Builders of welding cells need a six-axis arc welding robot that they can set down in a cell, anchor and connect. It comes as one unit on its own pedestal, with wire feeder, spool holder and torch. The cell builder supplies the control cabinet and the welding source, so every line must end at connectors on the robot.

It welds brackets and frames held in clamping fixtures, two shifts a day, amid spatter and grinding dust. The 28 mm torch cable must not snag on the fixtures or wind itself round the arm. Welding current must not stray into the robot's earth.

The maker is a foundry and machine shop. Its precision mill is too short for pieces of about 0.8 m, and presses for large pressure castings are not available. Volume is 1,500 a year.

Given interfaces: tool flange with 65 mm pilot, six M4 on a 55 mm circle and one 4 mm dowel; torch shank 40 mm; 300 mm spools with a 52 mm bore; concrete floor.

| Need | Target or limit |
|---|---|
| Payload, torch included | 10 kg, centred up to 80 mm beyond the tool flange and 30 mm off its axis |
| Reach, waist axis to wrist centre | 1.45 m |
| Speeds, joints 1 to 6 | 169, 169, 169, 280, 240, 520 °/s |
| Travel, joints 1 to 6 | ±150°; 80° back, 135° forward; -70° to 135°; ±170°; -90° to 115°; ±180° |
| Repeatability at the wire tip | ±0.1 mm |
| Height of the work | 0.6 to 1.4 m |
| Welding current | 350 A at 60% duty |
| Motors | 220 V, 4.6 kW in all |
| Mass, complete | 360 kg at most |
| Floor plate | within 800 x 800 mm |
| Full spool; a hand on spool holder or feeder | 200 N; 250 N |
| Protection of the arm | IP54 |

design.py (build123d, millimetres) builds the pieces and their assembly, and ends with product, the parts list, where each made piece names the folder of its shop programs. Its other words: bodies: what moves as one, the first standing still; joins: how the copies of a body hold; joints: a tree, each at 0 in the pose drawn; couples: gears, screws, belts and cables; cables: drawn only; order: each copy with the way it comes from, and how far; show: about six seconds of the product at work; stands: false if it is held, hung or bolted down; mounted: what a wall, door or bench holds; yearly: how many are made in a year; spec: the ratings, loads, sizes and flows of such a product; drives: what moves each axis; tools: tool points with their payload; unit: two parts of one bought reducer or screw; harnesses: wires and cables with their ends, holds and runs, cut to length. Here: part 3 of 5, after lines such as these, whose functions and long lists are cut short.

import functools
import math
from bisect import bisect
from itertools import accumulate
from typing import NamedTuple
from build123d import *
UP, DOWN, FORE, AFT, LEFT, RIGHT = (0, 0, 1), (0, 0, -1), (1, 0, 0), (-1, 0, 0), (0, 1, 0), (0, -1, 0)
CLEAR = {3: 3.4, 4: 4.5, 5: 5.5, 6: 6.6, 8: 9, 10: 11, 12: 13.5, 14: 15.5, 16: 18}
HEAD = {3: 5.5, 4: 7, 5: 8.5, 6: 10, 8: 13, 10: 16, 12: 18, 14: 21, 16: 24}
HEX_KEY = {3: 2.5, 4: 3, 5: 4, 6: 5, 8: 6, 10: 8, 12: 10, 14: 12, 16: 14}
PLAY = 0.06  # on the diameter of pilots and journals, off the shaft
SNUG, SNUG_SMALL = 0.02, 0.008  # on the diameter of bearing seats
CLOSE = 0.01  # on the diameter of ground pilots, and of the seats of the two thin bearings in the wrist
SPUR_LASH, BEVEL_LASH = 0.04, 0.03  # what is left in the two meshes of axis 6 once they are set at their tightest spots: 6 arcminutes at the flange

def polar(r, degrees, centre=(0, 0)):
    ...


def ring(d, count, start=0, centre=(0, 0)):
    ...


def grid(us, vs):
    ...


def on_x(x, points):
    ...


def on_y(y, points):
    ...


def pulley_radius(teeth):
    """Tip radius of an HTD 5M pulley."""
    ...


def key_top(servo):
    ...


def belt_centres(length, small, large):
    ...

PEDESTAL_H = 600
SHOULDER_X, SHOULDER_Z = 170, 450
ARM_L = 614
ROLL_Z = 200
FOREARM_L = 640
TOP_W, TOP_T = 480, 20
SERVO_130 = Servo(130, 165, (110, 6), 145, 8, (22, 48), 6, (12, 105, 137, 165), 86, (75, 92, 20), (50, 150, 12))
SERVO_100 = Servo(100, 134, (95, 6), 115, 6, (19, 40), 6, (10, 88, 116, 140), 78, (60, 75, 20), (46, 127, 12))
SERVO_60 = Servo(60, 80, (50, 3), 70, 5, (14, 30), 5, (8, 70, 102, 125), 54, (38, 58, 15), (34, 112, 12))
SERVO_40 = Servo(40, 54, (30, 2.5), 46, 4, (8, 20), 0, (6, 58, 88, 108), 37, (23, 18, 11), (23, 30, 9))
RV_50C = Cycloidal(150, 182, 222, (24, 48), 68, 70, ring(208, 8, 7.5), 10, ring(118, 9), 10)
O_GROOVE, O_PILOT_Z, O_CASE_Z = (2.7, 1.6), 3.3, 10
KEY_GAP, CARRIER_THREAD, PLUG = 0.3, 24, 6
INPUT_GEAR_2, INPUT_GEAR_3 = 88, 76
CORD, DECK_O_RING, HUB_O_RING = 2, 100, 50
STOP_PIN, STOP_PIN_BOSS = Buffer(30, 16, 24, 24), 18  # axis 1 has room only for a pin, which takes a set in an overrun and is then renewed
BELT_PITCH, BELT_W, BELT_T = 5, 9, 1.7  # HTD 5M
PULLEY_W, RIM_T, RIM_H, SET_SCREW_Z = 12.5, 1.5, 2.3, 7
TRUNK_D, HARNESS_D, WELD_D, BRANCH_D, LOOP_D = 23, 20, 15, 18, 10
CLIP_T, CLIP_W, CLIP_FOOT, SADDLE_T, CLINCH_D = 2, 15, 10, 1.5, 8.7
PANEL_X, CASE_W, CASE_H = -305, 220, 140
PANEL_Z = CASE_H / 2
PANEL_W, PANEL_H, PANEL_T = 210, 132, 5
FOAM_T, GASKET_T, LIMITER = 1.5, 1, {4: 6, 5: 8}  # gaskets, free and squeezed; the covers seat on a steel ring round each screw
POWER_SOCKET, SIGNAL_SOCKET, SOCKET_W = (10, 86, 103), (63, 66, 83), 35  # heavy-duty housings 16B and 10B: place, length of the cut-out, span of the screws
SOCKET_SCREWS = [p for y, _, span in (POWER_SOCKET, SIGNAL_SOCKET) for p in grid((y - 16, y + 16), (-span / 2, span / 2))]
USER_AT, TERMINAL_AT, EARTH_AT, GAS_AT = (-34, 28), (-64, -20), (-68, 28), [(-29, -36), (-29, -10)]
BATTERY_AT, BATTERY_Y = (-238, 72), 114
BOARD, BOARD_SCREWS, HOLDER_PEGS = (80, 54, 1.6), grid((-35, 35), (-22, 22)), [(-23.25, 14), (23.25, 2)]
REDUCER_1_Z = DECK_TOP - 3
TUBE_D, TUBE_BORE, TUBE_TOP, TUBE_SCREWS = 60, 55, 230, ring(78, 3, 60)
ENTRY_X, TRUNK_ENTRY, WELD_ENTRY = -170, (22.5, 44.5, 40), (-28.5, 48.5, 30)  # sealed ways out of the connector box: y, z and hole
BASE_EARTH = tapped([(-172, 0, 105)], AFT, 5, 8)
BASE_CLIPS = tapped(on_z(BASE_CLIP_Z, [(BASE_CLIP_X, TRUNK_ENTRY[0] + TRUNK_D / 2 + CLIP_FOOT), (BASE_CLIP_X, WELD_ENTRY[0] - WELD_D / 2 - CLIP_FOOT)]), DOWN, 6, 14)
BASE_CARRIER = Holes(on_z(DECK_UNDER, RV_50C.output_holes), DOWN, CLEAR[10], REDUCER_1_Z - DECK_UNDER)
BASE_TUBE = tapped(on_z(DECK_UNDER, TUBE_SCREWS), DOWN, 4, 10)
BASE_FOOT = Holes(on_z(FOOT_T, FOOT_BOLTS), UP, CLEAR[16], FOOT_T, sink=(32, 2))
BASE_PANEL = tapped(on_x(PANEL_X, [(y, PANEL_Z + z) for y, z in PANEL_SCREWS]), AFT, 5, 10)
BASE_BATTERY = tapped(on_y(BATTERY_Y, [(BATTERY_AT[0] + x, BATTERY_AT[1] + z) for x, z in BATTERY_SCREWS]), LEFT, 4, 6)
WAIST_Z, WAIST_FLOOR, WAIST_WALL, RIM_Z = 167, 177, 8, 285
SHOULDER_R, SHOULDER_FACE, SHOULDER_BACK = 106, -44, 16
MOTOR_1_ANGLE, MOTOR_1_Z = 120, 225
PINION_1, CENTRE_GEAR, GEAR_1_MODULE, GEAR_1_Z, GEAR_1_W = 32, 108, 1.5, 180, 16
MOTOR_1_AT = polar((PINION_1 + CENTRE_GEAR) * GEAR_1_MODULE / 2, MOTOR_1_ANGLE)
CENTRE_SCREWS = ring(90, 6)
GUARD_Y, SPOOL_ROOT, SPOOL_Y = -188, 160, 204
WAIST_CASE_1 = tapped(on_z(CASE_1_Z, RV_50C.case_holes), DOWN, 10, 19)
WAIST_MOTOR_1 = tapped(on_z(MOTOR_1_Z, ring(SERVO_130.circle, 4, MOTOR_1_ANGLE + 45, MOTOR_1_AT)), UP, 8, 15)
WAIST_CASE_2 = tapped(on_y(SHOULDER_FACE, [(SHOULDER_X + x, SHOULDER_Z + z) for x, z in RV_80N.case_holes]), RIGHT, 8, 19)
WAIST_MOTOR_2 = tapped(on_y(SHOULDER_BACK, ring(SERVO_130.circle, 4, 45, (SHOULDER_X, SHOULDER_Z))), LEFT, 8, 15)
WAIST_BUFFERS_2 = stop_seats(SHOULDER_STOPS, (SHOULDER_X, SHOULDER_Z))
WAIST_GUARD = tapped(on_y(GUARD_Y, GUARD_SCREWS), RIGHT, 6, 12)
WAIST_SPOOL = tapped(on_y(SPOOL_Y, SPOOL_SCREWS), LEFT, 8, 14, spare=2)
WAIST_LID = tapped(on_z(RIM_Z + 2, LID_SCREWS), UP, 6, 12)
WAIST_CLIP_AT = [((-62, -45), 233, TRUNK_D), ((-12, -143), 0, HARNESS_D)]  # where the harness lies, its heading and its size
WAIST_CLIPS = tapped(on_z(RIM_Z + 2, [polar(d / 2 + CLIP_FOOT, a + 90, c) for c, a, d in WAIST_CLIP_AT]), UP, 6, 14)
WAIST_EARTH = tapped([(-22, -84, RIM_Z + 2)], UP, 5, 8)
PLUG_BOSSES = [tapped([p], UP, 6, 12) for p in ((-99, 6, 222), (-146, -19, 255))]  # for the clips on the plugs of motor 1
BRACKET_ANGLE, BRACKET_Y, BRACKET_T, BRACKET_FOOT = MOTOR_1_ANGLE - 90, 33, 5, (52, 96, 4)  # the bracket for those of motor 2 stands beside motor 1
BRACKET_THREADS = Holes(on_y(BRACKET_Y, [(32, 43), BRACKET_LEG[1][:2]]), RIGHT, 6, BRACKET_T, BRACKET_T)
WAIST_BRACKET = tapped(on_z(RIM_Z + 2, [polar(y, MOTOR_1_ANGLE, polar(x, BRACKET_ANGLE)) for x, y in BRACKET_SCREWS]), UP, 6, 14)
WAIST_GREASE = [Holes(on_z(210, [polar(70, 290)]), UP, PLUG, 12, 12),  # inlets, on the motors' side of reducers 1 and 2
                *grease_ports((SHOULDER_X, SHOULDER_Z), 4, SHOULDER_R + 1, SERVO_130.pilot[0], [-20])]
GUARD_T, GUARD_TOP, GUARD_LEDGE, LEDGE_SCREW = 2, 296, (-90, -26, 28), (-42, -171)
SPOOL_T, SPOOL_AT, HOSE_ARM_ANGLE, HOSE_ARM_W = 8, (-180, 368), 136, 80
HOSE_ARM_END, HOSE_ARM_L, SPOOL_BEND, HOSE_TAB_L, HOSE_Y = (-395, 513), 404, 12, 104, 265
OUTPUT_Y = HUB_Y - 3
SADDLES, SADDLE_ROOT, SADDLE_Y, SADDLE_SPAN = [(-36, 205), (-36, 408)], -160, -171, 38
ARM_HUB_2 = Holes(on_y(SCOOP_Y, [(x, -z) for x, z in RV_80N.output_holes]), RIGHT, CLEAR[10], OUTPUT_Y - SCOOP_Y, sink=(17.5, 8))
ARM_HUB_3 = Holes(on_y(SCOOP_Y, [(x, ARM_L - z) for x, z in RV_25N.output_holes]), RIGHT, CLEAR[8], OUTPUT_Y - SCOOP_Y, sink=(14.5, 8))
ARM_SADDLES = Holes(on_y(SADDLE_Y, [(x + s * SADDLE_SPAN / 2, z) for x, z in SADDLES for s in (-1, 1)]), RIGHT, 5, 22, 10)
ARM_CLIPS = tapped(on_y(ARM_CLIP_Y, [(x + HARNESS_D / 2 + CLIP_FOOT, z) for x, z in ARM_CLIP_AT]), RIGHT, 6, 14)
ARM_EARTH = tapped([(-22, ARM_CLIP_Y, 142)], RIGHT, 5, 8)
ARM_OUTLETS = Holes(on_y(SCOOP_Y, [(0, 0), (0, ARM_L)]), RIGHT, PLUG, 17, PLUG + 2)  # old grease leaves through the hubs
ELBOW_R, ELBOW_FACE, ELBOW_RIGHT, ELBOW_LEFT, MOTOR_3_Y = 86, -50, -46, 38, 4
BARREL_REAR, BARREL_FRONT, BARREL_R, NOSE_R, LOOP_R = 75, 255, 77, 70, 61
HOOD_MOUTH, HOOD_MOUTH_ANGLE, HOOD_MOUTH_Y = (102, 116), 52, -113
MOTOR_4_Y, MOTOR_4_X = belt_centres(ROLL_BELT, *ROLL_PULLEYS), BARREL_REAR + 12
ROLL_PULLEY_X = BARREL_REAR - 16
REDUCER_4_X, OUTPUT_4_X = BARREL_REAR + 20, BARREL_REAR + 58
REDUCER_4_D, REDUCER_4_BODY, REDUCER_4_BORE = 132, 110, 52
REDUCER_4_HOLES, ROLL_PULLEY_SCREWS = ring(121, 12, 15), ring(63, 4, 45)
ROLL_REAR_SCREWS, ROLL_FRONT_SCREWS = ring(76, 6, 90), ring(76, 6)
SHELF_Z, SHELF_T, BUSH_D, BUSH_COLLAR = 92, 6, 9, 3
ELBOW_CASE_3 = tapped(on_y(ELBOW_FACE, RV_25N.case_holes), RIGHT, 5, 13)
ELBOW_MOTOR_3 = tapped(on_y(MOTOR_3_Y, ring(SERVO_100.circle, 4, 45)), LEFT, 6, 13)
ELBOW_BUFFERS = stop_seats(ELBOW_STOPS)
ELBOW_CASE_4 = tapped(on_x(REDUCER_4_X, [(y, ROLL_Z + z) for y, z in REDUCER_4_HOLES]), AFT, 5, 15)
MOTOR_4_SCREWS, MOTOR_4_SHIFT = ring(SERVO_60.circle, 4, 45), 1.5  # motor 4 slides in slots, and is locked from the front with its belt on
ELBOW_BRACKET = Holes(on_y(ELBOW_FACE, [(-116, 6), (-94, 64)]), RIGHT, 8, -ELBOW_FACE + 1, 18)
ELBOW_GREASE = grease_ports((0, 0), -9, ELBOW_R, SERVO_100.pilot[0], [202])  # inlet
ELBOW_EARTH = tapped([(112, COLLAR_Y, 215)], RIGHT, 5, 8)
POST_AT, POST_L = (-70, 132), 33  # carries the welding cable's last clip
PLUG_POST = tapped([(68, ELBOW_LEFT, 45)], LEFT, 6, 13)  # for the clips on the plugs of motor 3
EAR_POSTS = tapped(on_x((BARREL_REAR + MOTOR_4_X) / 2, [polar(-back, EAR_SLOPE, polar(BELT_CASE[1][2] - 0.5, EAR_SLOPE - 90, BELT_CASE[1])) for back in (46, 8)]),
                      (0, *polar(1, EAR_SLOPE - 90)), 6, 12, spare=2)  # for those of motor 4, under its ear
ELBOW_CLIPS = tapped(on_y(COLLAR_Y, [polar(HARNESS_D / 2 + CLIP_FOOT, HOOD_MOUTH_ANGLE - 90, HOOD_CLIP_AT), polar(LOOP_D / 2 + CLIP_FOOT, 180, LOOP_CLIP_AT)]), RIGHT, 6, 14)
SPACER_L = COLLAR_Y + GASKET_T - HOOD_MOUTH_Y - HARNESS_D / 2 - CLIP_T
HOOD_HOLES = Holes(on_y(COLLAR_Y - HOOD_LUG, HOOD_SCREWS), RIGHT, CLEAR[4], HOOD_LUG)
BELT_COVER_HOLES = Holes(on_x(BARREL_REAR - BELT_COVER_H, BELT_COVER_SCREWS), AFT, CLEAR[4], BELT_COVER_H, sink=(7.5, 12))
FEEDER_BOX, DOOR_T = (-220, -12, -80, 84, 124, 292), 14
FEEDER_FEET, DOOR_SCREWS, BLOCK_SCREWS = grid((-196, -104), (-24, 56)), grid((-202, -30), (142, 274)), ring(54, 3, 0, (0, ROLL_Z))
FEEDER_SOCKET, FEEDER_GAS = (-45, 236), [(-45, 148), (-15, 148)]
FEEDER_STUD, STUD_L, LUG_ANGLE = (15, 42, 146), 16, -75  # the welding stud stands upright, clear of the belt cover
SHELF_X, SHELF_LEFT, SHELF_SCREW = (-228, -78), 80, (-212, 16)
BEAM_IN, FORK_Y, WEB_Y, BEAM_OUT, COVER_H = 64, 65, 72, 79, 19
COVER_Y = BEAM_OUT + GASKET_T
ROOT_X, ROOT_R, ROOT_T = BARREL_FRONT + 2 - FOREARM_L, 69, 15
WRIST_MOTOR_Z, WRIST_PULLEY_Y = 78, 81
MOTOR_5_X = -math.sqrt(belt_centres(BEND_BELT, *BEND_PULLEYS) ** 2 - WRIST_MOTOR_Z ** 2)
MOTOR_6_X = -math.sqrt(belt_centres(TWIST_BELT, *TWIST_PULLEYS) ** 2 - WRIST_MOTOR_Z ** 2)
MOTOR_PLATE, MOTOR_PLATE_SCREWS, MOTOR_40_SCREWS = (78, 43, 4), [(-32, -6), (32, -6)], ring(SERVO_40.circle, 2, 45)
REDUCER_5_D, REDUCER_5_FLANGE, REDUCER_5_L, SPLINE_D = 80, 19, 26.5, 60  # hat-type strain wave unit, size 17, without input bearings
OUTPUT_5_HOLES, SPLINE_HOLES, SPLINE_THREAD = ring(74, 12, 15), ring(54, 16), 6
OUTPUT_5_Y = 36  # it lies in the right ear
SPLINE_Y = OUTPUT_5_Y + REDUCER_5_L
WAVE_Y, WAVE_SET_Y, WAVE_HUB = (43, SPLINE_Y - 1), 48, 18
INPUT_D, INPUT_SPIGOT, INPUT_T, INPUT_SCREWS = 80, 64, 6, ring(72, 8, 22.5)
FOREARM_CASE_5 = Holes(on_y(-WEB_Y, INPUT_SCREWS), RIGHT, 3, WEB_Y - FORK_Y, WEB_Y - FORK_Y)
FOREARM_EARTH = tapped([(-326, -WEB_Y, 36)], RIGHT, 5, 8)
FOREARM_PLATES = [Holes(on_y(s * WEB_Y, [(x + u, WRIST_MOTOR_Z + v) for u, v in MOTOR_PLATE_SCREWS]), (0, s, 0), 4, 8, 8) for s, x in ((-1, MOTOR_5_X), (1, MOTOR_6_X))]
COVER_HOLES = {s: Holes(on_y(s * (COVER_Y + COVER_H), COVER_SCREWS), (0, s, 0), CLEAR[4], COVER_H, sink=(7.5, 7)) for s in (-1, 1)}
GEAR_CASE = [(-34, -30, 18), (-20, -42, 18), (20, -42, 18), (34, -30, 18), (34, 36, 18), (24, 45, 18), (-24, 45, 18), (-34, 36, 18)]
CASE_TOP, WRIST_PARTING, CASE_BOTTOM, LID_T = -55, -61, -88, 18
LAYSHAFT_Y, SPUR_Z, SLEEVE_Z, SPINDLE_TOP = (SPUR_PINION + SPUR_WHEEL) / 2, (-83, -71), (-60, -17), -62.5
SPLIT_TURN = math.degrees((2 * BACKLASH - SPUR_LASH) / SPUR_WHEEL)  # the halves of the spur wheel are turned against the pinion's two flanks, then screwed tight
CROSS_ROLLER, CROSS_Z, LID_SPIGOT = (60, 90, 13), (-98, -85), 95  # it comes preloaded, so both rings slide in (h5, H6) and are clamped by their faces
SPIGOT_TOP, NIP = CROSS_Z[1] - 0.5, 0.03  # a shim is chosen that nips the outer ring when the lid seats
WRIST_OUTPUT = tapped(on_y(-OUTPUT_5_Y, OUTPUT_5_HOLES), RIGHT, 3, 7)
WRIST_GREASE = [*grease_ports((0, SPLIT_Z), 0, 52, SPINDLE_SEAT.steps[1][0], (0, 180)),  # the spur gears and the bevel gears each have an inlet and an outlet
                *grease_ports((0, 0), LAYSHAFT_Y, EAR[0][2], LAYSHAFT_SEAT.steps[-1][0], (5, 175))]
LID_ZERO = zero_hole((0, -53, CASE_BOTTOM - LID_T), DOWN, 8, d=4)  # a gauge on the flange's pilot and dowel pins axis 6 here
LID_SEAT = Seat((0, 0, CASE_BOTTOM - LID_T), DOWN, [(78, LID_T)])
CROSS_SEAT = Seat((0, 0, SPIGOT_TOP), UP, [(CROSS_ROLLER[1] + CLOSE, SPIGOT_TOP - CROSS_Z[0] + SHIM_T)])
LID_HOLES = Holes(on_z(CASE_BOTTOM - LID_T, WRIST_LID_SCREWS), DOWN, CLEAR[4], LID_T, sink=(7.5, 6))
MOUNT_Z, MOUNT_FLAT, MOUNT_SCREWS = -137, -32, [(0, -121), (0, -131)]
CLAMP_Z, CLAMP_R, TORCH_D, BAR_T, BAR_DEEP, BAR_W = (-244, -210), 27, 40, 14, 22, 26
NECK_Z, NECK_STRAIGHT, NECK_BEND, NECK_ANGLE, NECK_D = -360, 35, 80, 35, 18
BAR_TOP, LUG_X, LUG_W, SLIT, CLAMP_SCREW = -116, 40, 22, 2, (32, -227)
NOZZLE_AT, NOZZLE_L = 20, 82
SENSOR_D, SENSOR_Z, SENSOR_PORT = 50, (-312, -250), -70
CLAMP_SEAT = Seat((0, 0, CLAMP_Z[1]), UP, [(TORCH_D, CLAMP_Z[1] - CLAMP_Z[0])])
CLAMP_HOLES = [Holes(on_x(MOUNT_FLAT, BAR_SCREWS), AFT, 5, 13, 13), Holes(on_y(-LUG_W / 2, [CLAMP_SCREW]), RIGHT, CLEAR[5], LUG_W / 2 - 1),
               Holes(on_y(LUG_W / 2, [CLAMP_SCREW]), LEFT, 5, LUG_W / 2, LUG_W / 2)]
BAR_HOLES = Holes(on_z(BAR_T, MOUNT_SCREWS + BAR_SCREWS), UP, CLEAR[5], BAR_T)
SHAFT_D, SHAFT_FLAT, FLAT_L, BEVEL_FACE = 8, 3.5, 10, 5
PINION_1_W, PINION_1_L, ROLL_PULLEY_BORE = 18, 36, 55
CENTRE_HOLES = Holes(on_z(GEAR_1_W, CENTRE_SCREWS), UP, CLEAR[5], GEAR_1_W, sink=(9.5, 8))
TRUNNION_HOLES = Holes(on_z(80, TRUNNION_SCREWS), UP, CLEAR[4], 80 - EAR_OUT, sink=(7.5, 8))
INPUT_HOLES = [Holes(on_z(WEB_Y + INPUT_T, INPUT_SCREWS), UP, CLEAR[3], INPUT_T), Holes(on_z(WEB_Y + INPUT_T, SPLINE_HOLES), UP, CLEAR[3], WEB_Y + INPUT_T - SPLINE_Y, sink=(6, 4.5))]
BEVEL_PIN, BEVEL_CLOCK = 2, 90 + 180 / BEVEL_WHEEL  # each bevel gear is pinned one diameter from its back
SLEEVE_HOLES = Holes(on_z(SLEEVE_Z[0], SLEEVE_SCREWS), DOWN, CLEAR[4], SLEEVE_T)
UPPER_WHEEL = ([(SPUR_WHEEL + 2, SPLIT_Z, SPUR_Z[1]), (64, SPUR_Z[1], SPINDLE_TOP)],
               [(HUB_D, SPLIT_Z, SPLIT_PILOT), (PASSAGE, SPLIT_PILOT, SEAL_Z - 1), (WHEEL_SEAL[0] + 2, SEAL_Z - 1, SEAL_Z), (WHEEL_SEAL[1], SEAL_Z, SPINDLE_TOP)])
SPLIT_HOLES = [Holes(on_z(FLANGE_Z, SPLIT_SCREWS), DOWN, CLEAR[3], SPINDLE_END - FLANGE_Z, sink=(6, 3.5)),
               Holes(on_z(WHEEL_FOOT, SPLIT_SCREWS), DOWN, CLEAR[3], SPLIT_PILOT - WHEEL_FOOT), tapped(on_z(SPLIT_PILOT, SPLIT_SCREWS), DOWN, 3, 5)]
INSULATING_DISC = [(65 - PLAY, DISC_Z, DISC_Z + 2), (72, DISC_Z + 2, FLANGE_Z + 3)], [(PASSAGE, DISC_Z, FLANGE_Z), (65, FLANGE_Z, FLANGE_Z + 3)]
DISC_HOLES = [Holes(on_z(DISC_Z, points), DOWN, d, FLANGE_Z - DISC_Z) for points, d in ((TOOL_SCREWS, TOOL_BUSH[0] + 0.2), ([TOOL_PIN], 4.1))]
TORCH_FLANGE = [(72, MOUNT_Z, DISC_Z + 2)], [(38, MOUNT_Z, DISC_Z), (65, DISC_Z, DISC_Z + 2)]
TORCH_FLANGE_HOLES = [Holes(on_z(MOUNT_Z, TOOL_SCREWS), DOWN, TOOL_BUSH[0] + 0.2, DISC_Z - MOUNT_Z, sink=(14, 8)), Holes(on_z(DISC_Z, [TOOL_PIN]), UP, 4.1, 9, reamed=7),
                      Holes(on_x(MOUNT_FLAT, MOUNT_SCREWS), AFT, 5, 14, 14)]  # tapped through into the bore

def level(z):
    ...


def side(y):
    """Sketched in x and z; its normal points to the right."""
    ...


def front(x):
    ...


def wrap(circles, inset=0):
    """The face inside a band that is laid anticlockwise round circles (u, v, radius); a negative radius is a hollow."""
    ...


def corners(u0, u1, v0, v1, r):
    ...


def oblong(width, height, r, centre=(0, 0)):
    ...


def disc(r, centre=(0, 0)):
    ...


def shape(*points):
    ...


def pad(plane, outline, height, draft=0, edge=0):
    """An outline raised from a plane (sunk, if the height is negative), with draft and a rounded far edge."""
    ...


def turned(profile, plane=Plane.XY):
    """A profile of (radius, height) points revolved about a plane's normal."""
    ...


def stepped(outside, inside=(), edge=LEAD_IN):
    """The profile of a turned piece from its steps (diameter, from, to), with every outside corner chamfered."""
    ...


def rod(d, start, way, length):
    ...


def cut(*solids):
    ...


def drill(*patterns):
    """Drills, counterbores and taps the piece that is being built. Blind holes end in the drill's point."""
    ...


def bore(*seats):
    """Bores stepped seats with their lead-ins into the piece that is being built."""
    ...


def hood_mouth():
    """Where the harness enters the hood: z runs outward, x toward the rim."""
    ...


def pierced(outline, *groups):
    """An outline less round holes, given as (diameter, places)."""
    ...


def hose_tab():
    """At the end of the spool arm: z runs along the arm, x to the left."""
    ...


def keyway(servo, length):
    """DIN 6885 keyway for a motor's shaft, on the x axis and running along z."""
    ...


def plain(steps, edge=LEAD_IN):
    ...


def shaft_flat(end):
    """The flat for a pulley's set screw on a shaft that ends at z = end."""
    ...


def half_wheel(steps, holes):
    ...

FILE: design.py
def make_upper_wheel():
    return half_wheel(UPPER_WHEEL, SPLIT_HOLES[2])


def make_wrist_lid():
    """Carries the flange's bearing in an unbroken seat; the housing's shoulder clamps the outer ring in it."""
    with BuildPart() as p:
        add(pad(level(CASE_BOTTOM), wrap(GEAR_CASE), -LID_T))
        add(pad(level(CASE_BOTTOM), disc((LID_SPIGOT - PLAY) / 2), SPIGOT_TOP - CASE_BOTTOM))
        bore(LID_SEAT, CROSS_SEAT)
        drill(LID_HOLES, LID_ZERO)
    return p.part


def make_insulating_disc():
    with BuildPart() as p:
        add(turned(stepped(*INSULATING_DISC)))
        drill(*DISC_HOLES)
    return p.part


def make_torch_flange():
    with BuildPart() as p:
        add(turned(stepped(*TORCH_FLANGE)))
        cut(pad(front(MOUNT_FLAT), shape((-20, MOUNT_Z), (20, MOUNT_Z), (20, BAR_TOP), (-20, BAR_TOP)), -6))
        drill(*TORCH_FLANGE_HOLES)
    return p.part


def clamp_outline():
    with BuildSketch() as s:
        Circle(CLAMP_R)
        add(shape((-LUG_X, -BAR_W / 2), (0, -BAR_W / 2), (0, BAR_W / 2), (-LUG_X, BAR_W / 2)))
        add(shape((0, -LUG_W / 2), (LUG_X, -LUG_W / 2), (LUG_X, LUG_W / 2), (0, LUG_W / 2)))
        fillet([v for v in s.vertices() if abs(math.hypot(v.X, v.Y) - CLAMP_R) < 0.01], 6.5)
    return s.sketch


def make_torch_clamp():
    with BuildPart() as p:
        extrude(level(CLAMP_Z[0]) * clamp_outline(), CLAMP_Z[1] - CLAMP_Z[0])
        cut(pad(front(MOUNT_FLAT), disc(400), -20))
        bore(CLAMP_SEAT)
        cut(pad(level(CLAMP_Z[0]), shape((0, -SLIT / 2), (50, -SLIT / 2), (50, SLIT / 2), (0, SLIT / 2)), 40))
        drill(*CLAMP_HOLES)
    return p.part


def make_torch_bar():
    """Rebated at both ends: its shoulders bear on the flange and the clamp."""
    with BuildPart() as p:
        extrude(wrap(corners(-BAR_W / 2, BAR_W / 2, CLAMP_Z[0], BAR_TOP - 0.5, 3)), BAR_T)
        extrude(shape((-BAR_W / 2, CLAMP_Z[1]), (BAR_W / 2, CLAMP_Z[1]), (BAR_W / 2, MOUNT_Z), (-BAR_W / 2, MOUNT_Z)), BAR_DEEP)
        drill(BAR_HOLES)
    return p.part


# Standard parts
def hexagon(across, z, height):
    return pad(level(z), shape(*ring(across / math.cos(math.pi / 6), 6)), height)


@functools.cache
def make_screw(d, length, button=False):
    """ISO 4762, or ISO 7380 with a button head."""
    r, h = ({3: 5.7, 4: 7.6, 5: 9.5, 6: 10.5}[d] / 2, 0.55 * d) if button else (HEAD[d] / 2, d)
    head = [(r, 0.15 * h), (0.9 * r, 0.4 * h), (0.42 * r, h)] if button else [(r, 0.9 * h), (0.88 * r, h)]
    with BuildPart() as p:
        add(turned([(0, -length), (d / 2 - 0.4, -length), (d / 2, 0.4 - length), (d / 2, 0), (r, 0), *head, (0, h)]))
        cut(hexagon(HEX_KEY[d] - button, h, -0.55 * h))
    return p.part


def make_set_screw(d, length):
    with BuildPart() as p:
        add(turned([(0, -length), (0.38 * d, -length), (d / 2, 0.12 * d - length), (d / 2, 0), (0, 0)]))
        cut(hexagon(d / 2, 0, -2))
    return p.part


def make_buffer(b):
    """A polyurethane cylinder, bonded to a steel plate with a stud."""
    return plain(([(b.screw, -b.shank, 0), (b.d, 0, b.height)],))


def make_stop_pin():
    """A steel pin as thick as its thread, with a shoulder and a polyurethane collar."""
    with BuildPart() as p:
        add(make_buffer(STOP_PIN))
        cut(hexagon(STOP_PIN.screw / 2, STOP_PIN.height, -7))
    return p.part


def make_bush(screw, d, collar, height, length):
    """A flanged insulating bush; its collar lies under z = 0."""
    return plain(([(collar, -height, 0), (d, 0, length)], [(screw + 0.2, -height, length)]), 0.3)


def make_entry_seal(hole, cable):
    return plain(([(hole + 8, -4, 0), (hole, 0, 12)], [(cable, -4, 12)]))


def make_nut(d, across, height):
    with BuildPart() as p:
        add(hexagon(across, 0, height))
        cut(rod(d, (0, 0, 0), UP, height))
    return p.part


def make_ring(bore_d, d, height, edge=0):
    return plain(([(d, 0, height)], [(bore_d, 0, height)]), edge)


def make_pin(d, length):
    return plain(([(d, 0, length)],), 0.4)


def make_bearing(bore_d, d, width):
    """The inner and the outer ring."""
    race = bore_d + 0.32 * (d - bore_d)
    return make_ring(bore_d, race, width), make_ring(race + 0.1, d, width, 0.3)


def make_floating_bearing(bore_d, d, width):
    inner, outer = make_bearing(bore_d, d, width)
    row = bore_d + 0.7 * (d - bore_d)
    return inner + Pos(0, 0, width / 4) * make_ring(bore_d, row, width / 2), outer - Pos(0, 0, width / 4 - CLOSE) * make_ring(bore_d, row + 0.1, width / 2 + 2 * CLOSE)


def make_lip_seal(shaft, d, width):
    r = shaft / 2
    with BuildPart() as p:
        add(turned([(r + 1, 0), (d / 2, 0), (d / 2, width), (d / 2 - 1.5, width), (d / 2 - 1.5, 1.5), (r + 2.5, 1.5), (r + 2.5, width - 1), (r, width - 1), (r, width - 2.5)]))
    return p.part


def make_o_ring(bore_d):
    with BuildPart() as p:
        Torus((bore_d + CORD) / 2, CORD / 2)
    return p.part


def o_size(seat):
    """The O-ring for a groove in a pilot of that diameter."""
    return round(seat - 2 * O_GROOVE[1])


def o_groove(seat, z):
    return make_ring(seat - 2 * O_GROOVE[1], seat + 1, O_GROOVE[0]).moved(Pos(0, 0, z - O_GROOVE[0] / 2))


def make_clip(d):
    """DIN 3016 rubber-lined P-clip: the screw on z, the cable along x."""
    centre = (-d / 2 - CLIP_FOOT, d / 2 + CLIP_T)
    with BuildPart() as p:
        extrude(front(-CLIP_W / 2) * pierced([disc(d / 2 + CLIP_T, centre), shape((centre[0], 0), (7, 0), (7, CLIP_T), (centre[0], CLIP_T))], (d, [centre])), CLIP_W)
        cut(rod(CLEAR[6], (0, 0, 0), UP, CLIP_T))
    return p.part


def make_saddle():
    """DIN 1597 two-hole saddle, rubber-lined: the cable along y."""
    r = WELD_D / 2
    with BuildPart() as p:
        add(pad(level(0), oblong(SADDLE_SPAN + 14, 14, 5), SADDLE_T))
        add(pad(side(7), wrap([(0, r, r + SADDLE_T), (0, -r, r + SADDLE_T)]), 14))
        cut(pad(side(7), wrap([(0, r, r), (0, -r, r)]), 14), pad(level(0), disc(40), -30))
        cut(*(rod(CLEAR[5], (s * SADDLE_SPAN / 2, 0, 0), UP, SADDLE_T) for s in (-1, 1)))
    return p.part


def make_belt(teeth, length):
    """The back of a toothed belt, the large pulley at the origin and the small one on x; its teeth are left off"""
    circles = [(0, 0, pulley_radius(teeth[1]) + 0.05), (belt_centres(length, *teeth), 0, pulley_radius(teeth[0]) + 0.05)]
    with BuildPart() as p:
        extrude(level((PULLEY_W - BELT_W) / 2) * (wrap(circles, -BELT_T) - wrap(circles)), BELT_W)
    return p.part


# Servo motors: the flange face at z = 0, the shaft along +z, the leads toward +x
def motor_section(m, waist=0.0):
    """The square with its corners turned off, and fluted by waist to clear the screws."""
    with BuildSketch() as s:
        Rectangle(m.square, m.square)
        Circle(m.corners / 2, mode=Mode.INTERSECT)
        if waist:
            with Locations(*ring(m.circle + 2 * math.sqrt(2) * waist, 4, 45)):
                RectangleRounded(4 * waist, 4 * waist, waist, mode=Mode.SUBTRACT)
    return s.sketch


def gland(lead):
    out, back, size = lead
    return turned(stepped([(size, out / 2, out)], edge=1), Plane((0, 0, -back), z_dir=FORE))


def make_stator(m):
    plate, end = m.ends[:2]
    with BuildPart() as p:
        extrude(motor_section(m), -plate)
        extrude(level(-plate) * motor_section(m, HEAD[m.screw] / 2 + 1.5), plate - end)
        add(turned(stepped([(m.pilot[0] - PLAY, -1, m.pilot[1])])))
        cut(rod(m.shaft[0] + PLAY, (0, 0, m.pilot[1]), DOWN, end + m.pilot[1]), rod(0.5 * m.square + 1, (0, 0, -plate - 4), DOWN, end - plate - 10))
        cut(*(rod(CLEAR[m.screw], (x, y, 0), DOWN, plate) for x, y in ring(m.circle, 4, 45)))
        if m.square > 60:
            cut(o_groove(m.pilot[0], O_PILOT_Z))
            with BuildSketch(level(-plate - 8)):  # cooling grooves
                with PolarLocations(m.square / 2, 4), GridLocations(1, m.square / 8, 1, 4):
                    Rectangle(4, 4)
            extrude(amount=plate + 16 - end, mode=Mode.SUBTRACT)
        add([gland(lead) for lead in (m.lead, m.signal) if lead[1] < end])
    return p.part


def make_rotor(m):
    (d, length), (plate, end, brake, _) = m.shaft, m.ends
    with BuildPart() as p:
        add(turned(stepped([(d - PLAY / 2, -brake - 8, 8 - end), (0.5 * m.square, 8 - end, -plate - 6), (d - PLAY / 2, -plate - 6, length)])))
        if m.key:
            add(pad(front(0), oblong(m.key - PLAY / 2, 0.75 * length, m.key / 2 - 0.1, (0, 0.6 * length)), key_top(m) - KEY_GAP))
        else:
            cut(shaft_flat(length))
        if m.square > 60:
            cut(rod(6, (0, 0, length), DOWN, 18))
    return p.part


def make_brake(m):
    _, start, end, _ = m.ends
    with BuildPart() as p:
        extrude(level(-start) * motor_section(m, HEAD[m.screw] / 2 + 1.5), start - end)
        add(turned(stepped([(m.corners, -end, -start)], edge=m.square / 16)), mode=Mode.INTERSECT)
        cut(rod(m.shaft[0] + PLAY, (0, 0, 0), DOWN, end))
    return p.part


def make_encoder(m):
    start, end = m.ends[2:]
    with BuildPart() as p:
        add(pad(level(-start), disc(m.cap / 2), start - end, 2, 4))
        if m.signal[1] > start:
            add(gland(m.signal))
        cut(rod(m.shaft[0] + 1, (0, 0, -start), DOWN, 10))
    return p.part


# Reducers: the output face at z = 0, the input toward +z
def make_cycloidal_case(r):
    near, far = r.faces
    with BuildPart() as p:
        add(turned(stepped([(r.body - PLAY, 6, near), (r.flange, near, far), (r.body - PLAY, far, r.length)], [(r.output + PLAY, 6, 14), (r.output + 8, 14, r.length - 10), (r.output + PLAY, r.length - 10, r.length)])))
        cut(o_groove(r.body, far + O_CASE_Z), *(rod(CLEAR[r.case_screw], (x, y, near), UP, far - near) for x, y in r.case_holes))
    return p.part


def make_cycloidal_carrier(r):
    with BuildPart() as p:
        add(turned(stepped([(r.output - PLAY, 0, 14.1), (r.output + 7.8, 14.1, r.length - 10.1), (r.output - PLAY, r.length - 10.1, r.length)], [(r.bore + PLAY, 0, r.length)])))
        cut(*(rod(r.output_screw, (x, y, 0), UP, CARRIER_THREAD) for x, y in r.output_holes))
    return p.part


def make_centre_hub():
    """The hollow input of reducer 1, from the face that carries the centre gear."""
    with BuildPart() as p:
        add(turned(stepped([(RV_50C.bore - PLAY, -42, -9), (104, -9, 0), (RV_50C.bore - PLAY, 0, 20), (RV_50C.bore + SNUG, 20, 29.5)], [(TUBE_D + 2, -42, 29.5)])))
        cut(*(rod(5, (x, y, 0), DOWN, 9) for x, y in CENTRE_SCREWS))
    return p.part


def make_input_gear(r, m, length):
    """The sun gear of a reducer, bored and keyed for its motor."""
    with BuildPart() as p:
        add(turned(stepped([(r.bore - PLAY, 8, m.shaft[1] + 6), (r.bore - 12, m.shaft[1] + 6, length)], [(m.shaft[0], 8, m.shaft[1]), (CLEAR[6], m.shaft[1], length)])))
        cut(keyway(m, m.shaft[1]))
    return p.part


def make_roll_reducer():
    """Case, output and wave generator, with z along the forearm from the case's shoulder."""
    face, rear = OUTPUT_4_X - REDUCER_4_X, ROLL_PULLEY_X + PULLEY_W - REDUCER_4_X
    with BuildPart() as case:
        add(turned(stepped([(REDUCER_4_D, -12, 0), (REDUCER_4_BODY - PLAY, 0, face - 2)], [(70 + PLAY, -12, 0), (100, 0, 26), (92 + PLAY, 26, face - 2)])))
        cut(*(rod(CLEAR[5], (x, y, 0), DOWN, 12) for x, y in REDUCER_4_HOLES))
    with BuildPart() as output:
        add(turned(stepped([(99.8, 0.1, 25.9), (92 - PLAY, 25.9, face)], [(80, 0.1, 18), (REDUCER_4_BORE, 18, face - 6), (60, face - 6, face)])))
        cut(*(rod(6, (x, y, face), DOWN, 14) for x, y in ROLL_REAR_SCREWS))
    with BuildPart() as wave:
        add(turned(stepped([(ROLL_PULLEY_BORE - PLAY, rear - 5, rear), (70 - PLAY, rear, 0.5), (79.8, 0.5, 17.5)], [(REDUCER_4_BORE, rear - 5, 17.5)])))
        cut(*(rod(3, (x, y, rear), UP, 9) for x, y in ROLL_PULLEY_SCREWS))
    return case.part, output.part, wave.part


def make_bend_reducer():
    """Circular spline with the bearing's inner ring, flexspline with its outer ring, and wave generator, with z outward from the wrist's middle plane."""
    y, rim, cam = OUTPUT_5_Y, OUTPUT_5_Y + REDUCER_5_FLANGE, WAVE_Y[1] - 6
    with BuildPart() as case:
        add(turned(stepped([(SPLINE_D - PLAY, y + 4, y + 8), (65.8, y + 8, y + 15), (SPLINE_D - 2 * CLOSE, y + 15, SPLINE_Y)], [(47, y + 4, cam - 1), (43.4, cam - 1, SPLINE_Y)])))
        cut(*(rod(3, (u, v, SPLINE_Y), DOWN, SPLINE_THREAD) for u, v in SPLINE_HOLES))
    with BuildPart() as output:
        add(turned(stepped([(REDUCER_5_D - 2 * CLOSE, y, rim)], [(42, y, y + 3), (SPLINE_D + PLAY, y + 3, y + 7.9), (66, y + 7.9, y + 15.1), (SPLINE_D + PLAY, y + 15.1, rim)])))
        add(make_ring(42, 43.2, WAVE_Y[1] - y - 2).moved(Pos(0, 0, y + 2)))
        cut(rod(66, (0, 0, y), UP, 1), *(rod(CLEAR[3], (u, v, y), UP, REDUCER_5_FLANGE) for u, v in OUTPUT_5_HOLES))
    with BuildPart() as wave:
        add(turned(stepped([(WAVE_HUB, WAVE_Y[0], cam), (41.8, cam, WAVE_Y[1])], [(SHAFT_D, *WAVE_Y)])))
        cut(*(rod(3, (0, 0, WAVE_SET_Y), out, 10) for out in (FORE, LEFT)))
    return case.part, output.part, wave.part


def make_bevel_gear(teeth, mate, hub, back, bore_d):
    """A straight bevel gear of module 1 with its apex at the origin and a tooth on the x axis."""
    cone, slant = math.atan2(teeth, mate), math.hypot(teeth, mate) / 2
    pitch = teeth / 2 / math.cos(cone)

    def along(distance, height):
        return distance * math.sin(cone) + height * math.cos(cone), distance * math.cos(cone) - height * math.sin(cone)

    def flank(height):
        roll = [math.tan(a) - a for a in (math.radians(20), math.acos(min(pitch * math.cos(math.radians(20)) / (pitch + height), 1)))]
        return math.tan(cone + math.atan(height / slant)), math.degrees((math.pi / 2 - BEVEL_LASH / 2) / (2 * pitch) + roll[0] - roll[1]) / math.cos(cone)

    heel, toe = slant, slant - BEVEL_FACE
    flanks = [flank(h) for h in (-1.25, -0.4, 0.3, 1)]
    crown = [polar(r, 360 * k / teeth + s * a) for k in range(teeth) for s in (-1, 1) for r, a in flanks[::-s]]
    nose, shoulder = along(toe, -1), along(heel, -2)
    with BuildPart() as p:
        add(Solid.make_loft([Wire.make_polygon([(x * z, y * z, z) for x, y in crown]) for z in (3, shoulder[1] + 1)], True))
        add(turned([(0, nose[1]), nose, along(toe, 1.5), along(heel, 1.5), shoulder, (0, shoulder[1])]), mode=Mode.INTERSECT)
        add(rod(hub, (0, 0, shoulder[1]), UP, back - shoulder[1]))
        cut(rod(bore_d, (0, 0, 0), UP, back), rod(BEVEL_PIN, (-hub / 2 - 0.2, 0, back - BEVEL_PIN), FORE, hub + 0.4))
    return p.part


# Connectors: the panel's outer face at z = 0, the inside toward +z
def make_heavy_socket(length, span):
    with BuildPart() as p:
        extrude(pierced(oblong(45, span + 10, 4), (CLEAR[4], grid((-16, 16), (-span / 2, span / 2)))), -4)
        add(pad(level(0), oblong(43, span - 10, 5), -28))
        add(pad(level(0), oblong(SOCKET_W - 1, length - 1, 3), 10))
        cut(pad(level(-28), oblong(SOCKET_W, length - 1, 3), 12))
        for s in (-1, 1):
            lever = wrap([(s * (length / 2 - 17), -14, 5), (s * (length / 2 - 5), -34, 4)])
            add([pad(front(-25), lever, 3.5), pad(front(25), lever, -3.5)])
    return p.part


def make_bulkhead(thread, head, outside, inside, bore_d):
    return plain(([(0.8 * head, -outside, -6), (head, -6, 0), (thread, 0, inside)], [(bore_d, -outside, inside)] if bore_d < 10 else [(bore_d, -outside, -8), (0, -8, inside)]))


def make_welding_terminal():
    return plain(([(30, -26, -6), (38, -6, 0), (20, 0, 22)], [(13, -26, -4), (0, -4, 22)]))


# Welding gear
def make_feeder_case():
    x0, x1, y0, y1, z0, z1 = FEEDER_BOX
    with BuildPart() as p:
        add(pad(side(y1 - DOOR_T), wrap(corners(x0, x1, z0, z1, 12)), y1 - y0 - DOOR_T, edge=7))
        for x, z in grid((x0 + 45, x1 - 45), (z0 + 30, z0 + 50, z0 + 70, z1 - 46, z1 - 26)):
            cut(pad(side(y0), oblong(60, 8, 3.5, (x, z)), -4))  # louvres
        add(rod(26, (x0, *FEEDER_SOCKET), AFT, 12))
        add(turned(stepped([(22, 0, 14), (15, 14, 40)]), Plane((x0, 0, ROLL_Z - 12), z_dir=AFT)))  # wire inlet
        add([rod(13, (x0, *at), AFT, 20) for at in FEEDER_GAS])
        cut(*(rod(6, (x, y, z0), UP, 16) for x, y in FEEDER_FEET))
        cut(*(rod(4, q, RIGHT, 10) for q in on_y(y1 - DOOR_T, DOOR_SCREWS)), *(rod(4, q, AFT, 10) for q in on_x(x1, BLOCK_SCREWS)))
    return p.part


def make_feeder_door():
    x0, x1, _, y1, z0, z1 = FEEDER_BOX
    with BuildPart() as p:
        add(pad(side(y1 - DOOR_T), wrap(corners(x0, x1, z0, z1, 12)), -DOOR_T, edge=6))
        add(pad(front(x1), wrap(corners(36, y1 - 7, z0 + 14, z1 - 4, 4)), 3))
        add(pad(side(y1 - 7), wrap([(x1 - 6, z1 - 8, 8), (x1 - 12, z1 + 24, 3)]), 7))  # latch
        cut(pad(side(y1), wrap(corners(x0 + 40, x1 - 40, z0 + 55, z1 - 35, 8)), 3))
        add(rod(24, ((x0 + x1) / 2, y1, z0 + 32), LEFT, 8))
        cut(*(rod(CLEAR[4], q, RIGHT, DOOR_T) for q in on_y(y1, DOOR_SCREWS)))
    return p.part


def current_bar(jacket=0):
    """From the torch connector down to the land of the welding stud."""
    x, y, z = FEEDER_STUD
    back = FEEDER_BOX[1] + 6
    return [pad(front(back - jacket), wrap([(0, ROLL_Z, 9), (y, z, 9)], -jacket), 5 + 2 * jacket),
            pad(level(z), wrap(corners(back + 1, x + 11, y - 11, y + 11, 5), -jacket), -6 - jacket)]


def make_feeder_block():
    """The torch connector, with the stud and nut for the welding cable."""
    with BuildPart() as p:
        add(turned(stepped([(30, 0, 30)]), Plane((FEEDER_BOX[1], 0, ROLL_Z), z_dir=FORE)))
        add(current_bar())
        add(rod(8, FEEDER_STUD, UP, STUD_L))
        add(hexagon(13, 3.5, 6.5).moved(Pos(*FEEDER_STUD)))
    return p.part


def make_feeder_shroud():
    """The connector's insulating flange and jacket, and its captive union nut."""
    with BuildPart() as p:
        add(turned(stepped([(64, 0, 5), (38, 5, 16), (44, 16, 36)], [(30, 0, 36)]), Plane((FEEDER_BOX[1], 0, ROLL_Z), z_dir=FORE)))
        cut(*(rod(5, q, FORE, 20) for q in on_x(FEEDER_BOX[1] + 16, ring(46, 12, 0, (0, ROLL_Z)))))  # flutes
        add(current_bar(2))
        cut(rod(30, (FEEDER_BOX[1], 0, ROLL_Z), FORE, 30), *current_bar())
        cut(*(rod(CLEAR[4], q, FORE, 5) for q in on_x(FEEDER_BOX[1], BLOCK_SCREWS)))
    return p.part


def make_stud_boot():
    """It is pushed onto the welding stud, and covers the nut and the lug, which lies along x."""
    with BuildPart() as p:
        add(turned(stepped([(26, 0, STUD_L + 5)], edge=2)))
        add(pad(front(0), wrap([(0, 7, 12), (0, -12, 12)]), 45))
        cut(pad(front(6), wrap([(0, 7, 9.5), (0, -12, 9.5)]), 45), pad(level(0), disc(60), -30))
        cut(rod(18, (0, 0, 0), UP, 11), rod(7.7, (0, 0, 0), UP, STUD_L + 1))
    return p.part


def make_spool_hub():
    return plain(([(60, 0, 4), (170, 4, 9), (50, 9, 112), (76, 112, 128)], [(12, 0, 24), (0, 24, 128)]), 1)


def neck_end():
    """Where the neck's bend ends; z runs along the wire."""
    x, z = polar(NECK_BEND, -NECK_ANGLE, (-NECK_BEND, NECK_Z - NECK_STRAIGHT))
    u, v = polar(1, -90 - NECK_ANGLE)
    return Plane((x, 0, z), x_dir=LEFT, z_dir=(u, 0, v))


def make_torch_neck():
    with BuildPart() as p:
        with BuildLine(Plane.XZ):
            Line((0, NECK_Z), (0, NECK_Z - NECK_STRAIGHT))
            bend = JernArc((0, NECK_Z - NECK_STRAIGHT), (0, -1), NECK_BEND, -NECK_ANGLE)
            PolarLine(bend @ 1, NOZZLE_AT, -90 - NECK_ANGLE)
        with BuildSketch(level(NECK_Z)):
            Circle(NECK_D / 2)
            Circle(3, mode=Mode.SUBTRACT)
        sweep()
    return p.part


def make_collision_sensor():
    """Its end cap stands off the body by a seam; a short port leaves its side at a slant."""
    low, high = SENSOR_Z
    with BuildPart() as p:
        add(turned(stepped([(SENSOR_D + 2, low, low + 8), (SENSOR_D - 3, low + 8, low + 9.5), (SENSOR_D, low + 9.5, high), (TORCH_D, high, -200)], [(6, low, -200)], 1.5)))
        add(turned(stepped([(11, -10, 8)], edge=1), sensor_port()))
    return p.part


def sensor_port():
    return Plane((*polar(SENSOR_D / 2 + 1, SENSOR_PORT), SENSOR_Z[1] - 9), z_dir=(*polar(0.6, SENSOR_PORT + 55), -0.8))


def make_sensor_plug():
    return plain(([(9, 8, 16), (7, 16, 36)],), 1)


def make_sensor_boot():
    """The ribbed boot over the sensor's spring joint."""
    foot = SENSOR_Z[0] - 22
    with BuildPart() as p:
        add(turned(stepped([(30, NECK_Z + 20, foot), (SENSOR_D - 2, foot, SENSOR_Z[0])], [(6, NECK_Z + 20, SENSOR_Z[0])], 2)))
        with Locations((0, 0, foot + 7), (0, 0, foot + 15)):
            Torus(SENSOR_D / 2 - 0.5, 2, mode=Mode.SUBTRACT)
    return p.part


def make_sensor_lead():
    """The collision switch's lead, which bridges the sensor's spring joint."""
    with BuildPart() as p:
        with BuildLine(Plane.XZ) as path:
            Spline((SENSOR_D / 2, -262), (41, -302), (17, -350), tangents=((1, 0), (-1, 0)))
        with BuildSketch(Plane(path.line @ 0, z_dir=FORE)):
            Circle(4.5)
        sweep()
    return p.part


# Places
def at(point, way=UP, x=None):
    return Plane(point, x_dir=x, z_dir=way).location


def lifted(holes, lift):
    return [at(Vector(p) + Vector(holes.out) * lift, holes.out) for p in holes.at]


def heading(degrees, upright=False):
    u, v = polar(1, degrees)
    return (u, 0, v) if upright else (u, v, 0)


ORIGIN = (0, 0, 0)
TOP = Pos(0, 0, PEDESTAL_H - TOP_T)
BASE = Pos(0, 0, PEDESTAL_H)
SHOULDER = BASE * Pos(SHOULDER_X, 0, SHOULDER_Z)
ELBOW = SHOULDER * Pos(0, 0, ARM_L)
WRIST = ELBOW * Pos(FOREARM_L, 0, ROLL_Z)
PANEL = BASE * at((PANEL_X - GASKET_T - PANEL_T, 0, PANEL_Z), FORE, LEFT)
HATCH = BASE * at((BATTERY_AT[0], BATTERY_Y + GASKET_T + GUARD_T, BATTERY_AT[1]), RIGHT, FORE)
REDUCER_1 = BASE * Pos(0, 0, REDUCER_1_Z)
CENTRE = BASE * Pos(0, 0, GEAR_1_Z) * Rot(0, 0, 180 / CENTRE_GEAR)
REDUCER_2, REDUCER_3 = (joint * at((0, OUTPUT_Y, 0), LEFT, FORE) for joint in (SHOULDER, ELBOW))
ROLL = ELBOW * at((0, 0, ROLL_Z), FORE, LEFT)
RIGHT_TIP, LEFT_TIP = WRIST * at(ORIGIN, RIGHT, FORE), WRIST * at(ORIGIN, LEFT, FORE)
LAY = WRIST * Pos(0, LAYSHAFT_Y, 0)
MOTORS = [BASE * at((*MOTOR_1_AT, MOTOR_1_Z), DOWN, heading(MOTOR_1_ANGLE + 90)), SHOULDER * at((0, SHOULDER_BACK, 0), RIGHT, AFT),
          ELBOW * at((0, MOTOR_3_Y, 0), RIGHT, AFT), ELBOW * at((MOTOR_4_X, MOTOR_4_Y, ROLL_Z), AFT, DOWN),
          WRIST * at((MOTOR_5_X, -WEB_Y, WRIST_MOTOR_Z), RIGHT, AFT), WRIST * at((MOTOR_6_X, WEB_Y, WRIST_MOTOR_Z), LEFT, AFT)]
SERVOS = [SERVO_130, SERVO_130, SERVO_100, SERVO_60, SERVO_40, SERVO_40]
PINION = BASE * at((*MOTOR_1_AT, GEAR_1_Z - 1), UP, heading(MOTOR_1_ANGLE + 90))
MOTOR_PULLEYS = [MOTORS[3] * Pos(0, 0, MOTOR_4_X - ROLL_PULLEY_X - PULLEY_W), *(m * Pos(0, 0, WRIST_PULLEY_Y - WEB_Y) for m in MOTORS[4:])]
TIP_PULLEYS = [tip * at((0, 0, WRIST_PULLEY_Y + PULLEY_W), DOWN, FORE) for tip in (RIGHT_TIP, LEFT_TIP)]
TORCH_BAR = WRIST * front(MOUNT_FLAT - BAR_T).location
HOSE = BASE * hose_tab().location * Pos(HOSE_Y, 0, SPOOL_BEND)
HARNESS_CLIPS = [BASE * at(BASE_CLIPS.at[0], DOWN, AFT), *(BASE * at(p, UP, heading(a)) for p, (_, a, _) in zip(WAIST_CLIPS.at, WAIST_CLIP_AT)),
                 *(SHOULDER * at(p, RIGHT, DOWN) for p in ARM_CLIPS.at),
                 ELBOW * at(ELBOW_CLIPS.at[0], RIGHT, heading(HOOD_MOUTH_ANGLE + 180, True)) * Pos(0, 0, SPACER_L)]

CABLE_CLIPS = [BASE * at(BASE_CLIPS.at[1], DOWN, FORE), BASE * Pos(*LEDGE_SCREW, GUARD_TOP), ELBOW * at((*SHELF_SCREW, SHELF_Z), DOWN, AFT),
               ELBOW * at((BARREL_REAR - POST_L, *POST_AT), AFT, LEFT)]
EARTHS = [PANEL * Pos(*EARTH_AT, PANEL_T) * Rot(0, 0, -55),  # each wire leaves along x
          *(frame * at(h.at[0], h.out, x) for frame, h, x in ((BASE, BASE_EARTH, LEFT), (BASE, WAIST_EARTH, AFT), (SHOULDER, ARM_EARTH, UP),
                                                              (ELBOW, ELBOW_EARTH, DOWN), (WRIST, FOREARM_EARTH, UP)))]
ENTRIES = [BASE * at((ENTRY_X, y, z), FORE) for y, z, _ in (TRUNK_ENTRY, WELD_ENTRY)]
HOOD, BELT_COVER = ELBOW * Pos(0, -GASKET_T, 0), ELBOW * Pos(-GASKET_T, 0, 0)
HOOD_SEAL = HOOD * hood_mouth().offset(5).location
HALF_WHEELS = [WRIST * Rot(0, 0, s * SPLIT_TURN) for s in (-1, 1)]
COVER_RIMS = [WRIST * side(y).location for y in (-BEAM_OUT, COVER_Y)]
SQUEEZED = Pos(0, 0, (GASKET_T - FOAM_T) / 2)
LOOP_CLIP = ELBOW * at(ELBOW_CLIPS.at[1], LEFT, DOWN) * Pos(0, 0, -CLIP_T)
PLUG_BRACKET = BASE * Location((0, 0, RIM_Z + 2), (0, 0, BRACKET_ANGLE))
PLUG_POSTS = [ELBOW * at(PLUG_POST.at[0], LEFT, FORE) * Pos(0, 0, k * (POST_L + CLIP_T)) for k in (0, 1)]
PLUG_KINDS = [kind for power in ("M23 6", "M23 6", "M23 6", "M17 7") for kind in (power, "M12 8")]
PLUG_CLIPS = [*(BASE * at(h.at[0], UP, heading(a)) for h, a in zip(PLUG_BOSSES, (292, 105))),
              *(PLUG_BRACKET * at(p, RIGHT, x) for p, x in zip(BRACKET_THREADS.at, (AFT, FORE))), *(p * Pos(0, 0, POST_L) for p in PLUG_POSTS),
              *(ELBOW * at(p, EAR_POSTS.out, FORE) * Pos(0, 0, POST_L) for p in EAR_POSTS.at)]
BUFFERS = [frame * lifted(h, 0)[0] for frame, seats in ((BASE, WAIST_BUFFERS_2), (ELBOW, ELBOW_BUFFERS)) for h in seats]
GREASE_PLUGS = [frame * p for frame, ports in ((BASE, WAIST_GREASE), (SHOULDER, [ARM_OUTLETS]), (ELBOW, ELBOW_GREASE), (WRIST, WRIST_GREASE))
                for h in ports for p in lifted(h, -0.4)]


def seated(frame, holes, lift):
    return [frame * p for p in lifted(holes, lift)]


def under(frame, points, z=0):
    return [frame * at((x, y, z), DOWN) for x, y in points]


SCREWS = {  # thread, length, button head, places
    "Foot bolt": (16, 40, False, seated(BASE, BASE_FOOT, 1)),
    "Base reducer screw": (10, 35, False, seated(BASE, BASE_CARRIER, 0)),
    "Tube screw": (4, 12, False, seated(BASE, BASE_TUBE, 5)),
    "Panel screw": (5, 12, False, seated(BASE, BASE_PANEL, PANEL_T + GASKET_T)),
    "Socket screw": (4, 8, False, under(PANEL, SOCKET_SCREWS, -4)),
    "Earth screw": (5, 6, False, [p * Pos(0, 0, 1) for p in EARTHS]),
    "Hatch screw": (4, 8, True, seated(BASE, BASE_BATTERY, GUARD_T + GASKET_T)),
    "Board screw": (3, 6, False, [HATCH * Pos(x, y, 8 + BOARD[2]) for x, y in BOARD_SCREWS]),
    "Waist reducer screw": (10, 40, False, seated(BASE, WAIST_CASE_1, 24)),
    "Centre gear screw": (5, 16, False, seated(CENTRE, CENTRE_HOLES, -8)),
    "Waist motor screw": (8, 25, False, seated(BASE, WAIST_MOTOR_1, SERVO_130.ends[0])),
    "Shoulder motor screw": (8, 25, False, seated(BASE, WAIST_MOTOR_2, SERVO_130.ends[0])),
    "Shoulder case screw": (8, 40, False, seated(BASE, WAIST_CASE_2, 24)),
    "Shoulder gear screw": (6, 55, False, [MOTORS[1] * Pos(0, 0, INPUT_GEAR_2)]),
    "Shoulder hub screw": (10, 35, False, seated(SHOULDER, ARM_HUB_2, -8)),
    "Guard screw": (6, 12, True, seated(BASE, WAIST_GUARD, GUARD_T)),
    "Lid screw": (6, 12, True, seated(BASE, WAIST_LID, GUARD_T)),
    "Spool arm screw": (8, 20, False, seated(BASE, WAIST_SPOOL, SPOOL_T)),
    "Spool hub screw": (12, 25, False, [BASE * at((SPOOL_AT[0], SPOOL_Y, SPOOL_AT[1]), RIGHT)]),
    "Clip screw": (6, 12, False, [*(p * Pos(0, 0, CLIP_T) for p in HARNESS_CLIPS[:5] + CABLE_CLIPS[:1]), seated(ELBOW, ELBOW_CLIPS, CLIP_T)[1],
                                  *(p * Pos(0, 0, CLIP_T) for p in PLUG_CLIPS[:2])]),
    "Short clip screw": (6, 8, False, [p * Pos(0, 0, CLIP_T) for p in CABLE_CLIPS[1:3] + PLUG_CLIPS[2:4]]),
    "Spacer screw": (6, 35, False, [HARNESS_CLIPS[5] * Pos(0, 0, CLIP_T)]),
    "Post screw": (6, 45, False, [p * Pos(0, 0, CLIP_T) for p in CABLE_CLIPS[3:] + PLUG_CLIPS[6:]]),
    "Long post screw": (6, 80, False, [PLUG_CLIPS[5] * Pos(0, 0, CLIP_T)]),
    "Plug bracket screw": (6, 16, False, seated(BASE, WAIST_BRACKET, BRACKET_T)),
    "Saddle screw": (5, 10, False, seated(SHOULDER, ARM_SADDLES, SADDLE_T)),
    "Elbow hub screw": (8, 30, False, seated(SHOULDER, ARM_HUB_3, -8)),
    "Elbow case screw": (5, 30, False, seated(ELBOW, ELBOW_CASE_3, 20)),
    "Elbow motor screw": (6, 20, False, seated(ELBOW, ELBOW_MOTOR_3, SERVO_100.ends[0])),
    "Elbow gear screw": (6, 50, False, [MOTORS[2] * Pos(0, 0, INPUT_GEAR_3)]),
    "Hood screw": (4, 16, False, seated(HOOD, HOOD_HOLES, 0)),
    "Bracket screw": (8, 20, False, seated(ELBOW, ELBOW_BRACKET, SHELF_T)),
    "Feeder screw": (6, 45, False, under(ELBOW, FEEDER_FEET, SHELF_Z - BUSH_COLLAR)),
    "Door screw": (4, 20, True, [ELBOW * at(p, LEFT) for p in on_y(FEEDER_BOX[3], DOOR_SCREWS)]),
    "Block screw": (4, 12, False, [ELBOW * at(p, FORE) for p in on_x(FEEDER_BOX[1] + 5, BLOCK_SCREWS)]),
    "Roll case screw": (5, 25, False, seated(ELBOW, ELBOW_CASE_4, 12)),
    "Roll motor screw": (5, 20, False, under(MOTORS[3], MOTOR_4_SCREWS, -SERVO_60.ends[0])),
    "Roll pulley screw": (3, 20, False, under(ROLL, ROLL_PULLEY_SCREWS, ROLL_PULLEY_X)),
    "Belt cover screw": (4, 20, False, seated(BELT_COVER, BELT_COVER_HOLES, -BELT_COVER_HOLES.sink[1])),
    "Roll tube screw": (6, 20, False, [ROLL * Pos(x, y, OUTPUT_4_X + 8) for x, y in ROLL_REAR_SCREWS]),
    "Forearm screw": (6, 25, False, [WRIST * at(p, FORE) for p in on_x(ROOT_X + ROOT_T, ROLL_FRONT_SCREWS)]),
    "Bend motor screw": (4, 10, False, under(MOTORS[4], MOTOR_40_SCREWS, -SERVO_40.ends[0])),
    "Twist motor screw": (4, 10, False, under(MOTORS[5], [(-x, y) for x, y in MOTOR_40_SCREWS], -SERVO_40.ends[0])),
    "Bend plate screw": (4, 10, False, seated(WRIST, FOREARM_PLATES[0], MOTOR_PLATE[2])),
    "Twist plate screw": (4, 10, False, seated(WRIST, FOREARM_PLATES[1], MOTOR_PLATE[2])),
    "Right cover screw": (4, 20, False, seated(WRIST, COVER_HOLES[-1], -7)),
    "Left cover screw": (4, 20, False, seated(WRIST, COVER_HOLES[1], -7)),
    "Bend case screw": (3, 12, False, seated(WRIST, FOREARM_CASE_5, INPUT_T)),
    "Spline screw": (3, 16, False, seated(RIGHT_TIP, INPUT_HOLES[1], -INPUT_HOLES[1].sink[1])),
    "Bend output screw": (3, 25, False, seated(WRIST, WRIST_OUTPUT, REDUCER_5_FLANGE)),
    "Trunnion screw": (4, 16, False, seated(LEFT_TIP, TRUNNION_HOLES, -8)),
    "Sleeve screw": (4, 12, False, seated(LAY, SLEEVE_HOLES, 0)),
    "Wheel screw": (3, 35, False, seated(HALF_WHEELS[1], SPLIT_HOLES[0], -SPLIT_HOLES[0].sink[1])),
    "Wrist lid screw": (4, 20, False, seated(WRIST, LID_HOLES, -LID_HOLES.sink[1])),
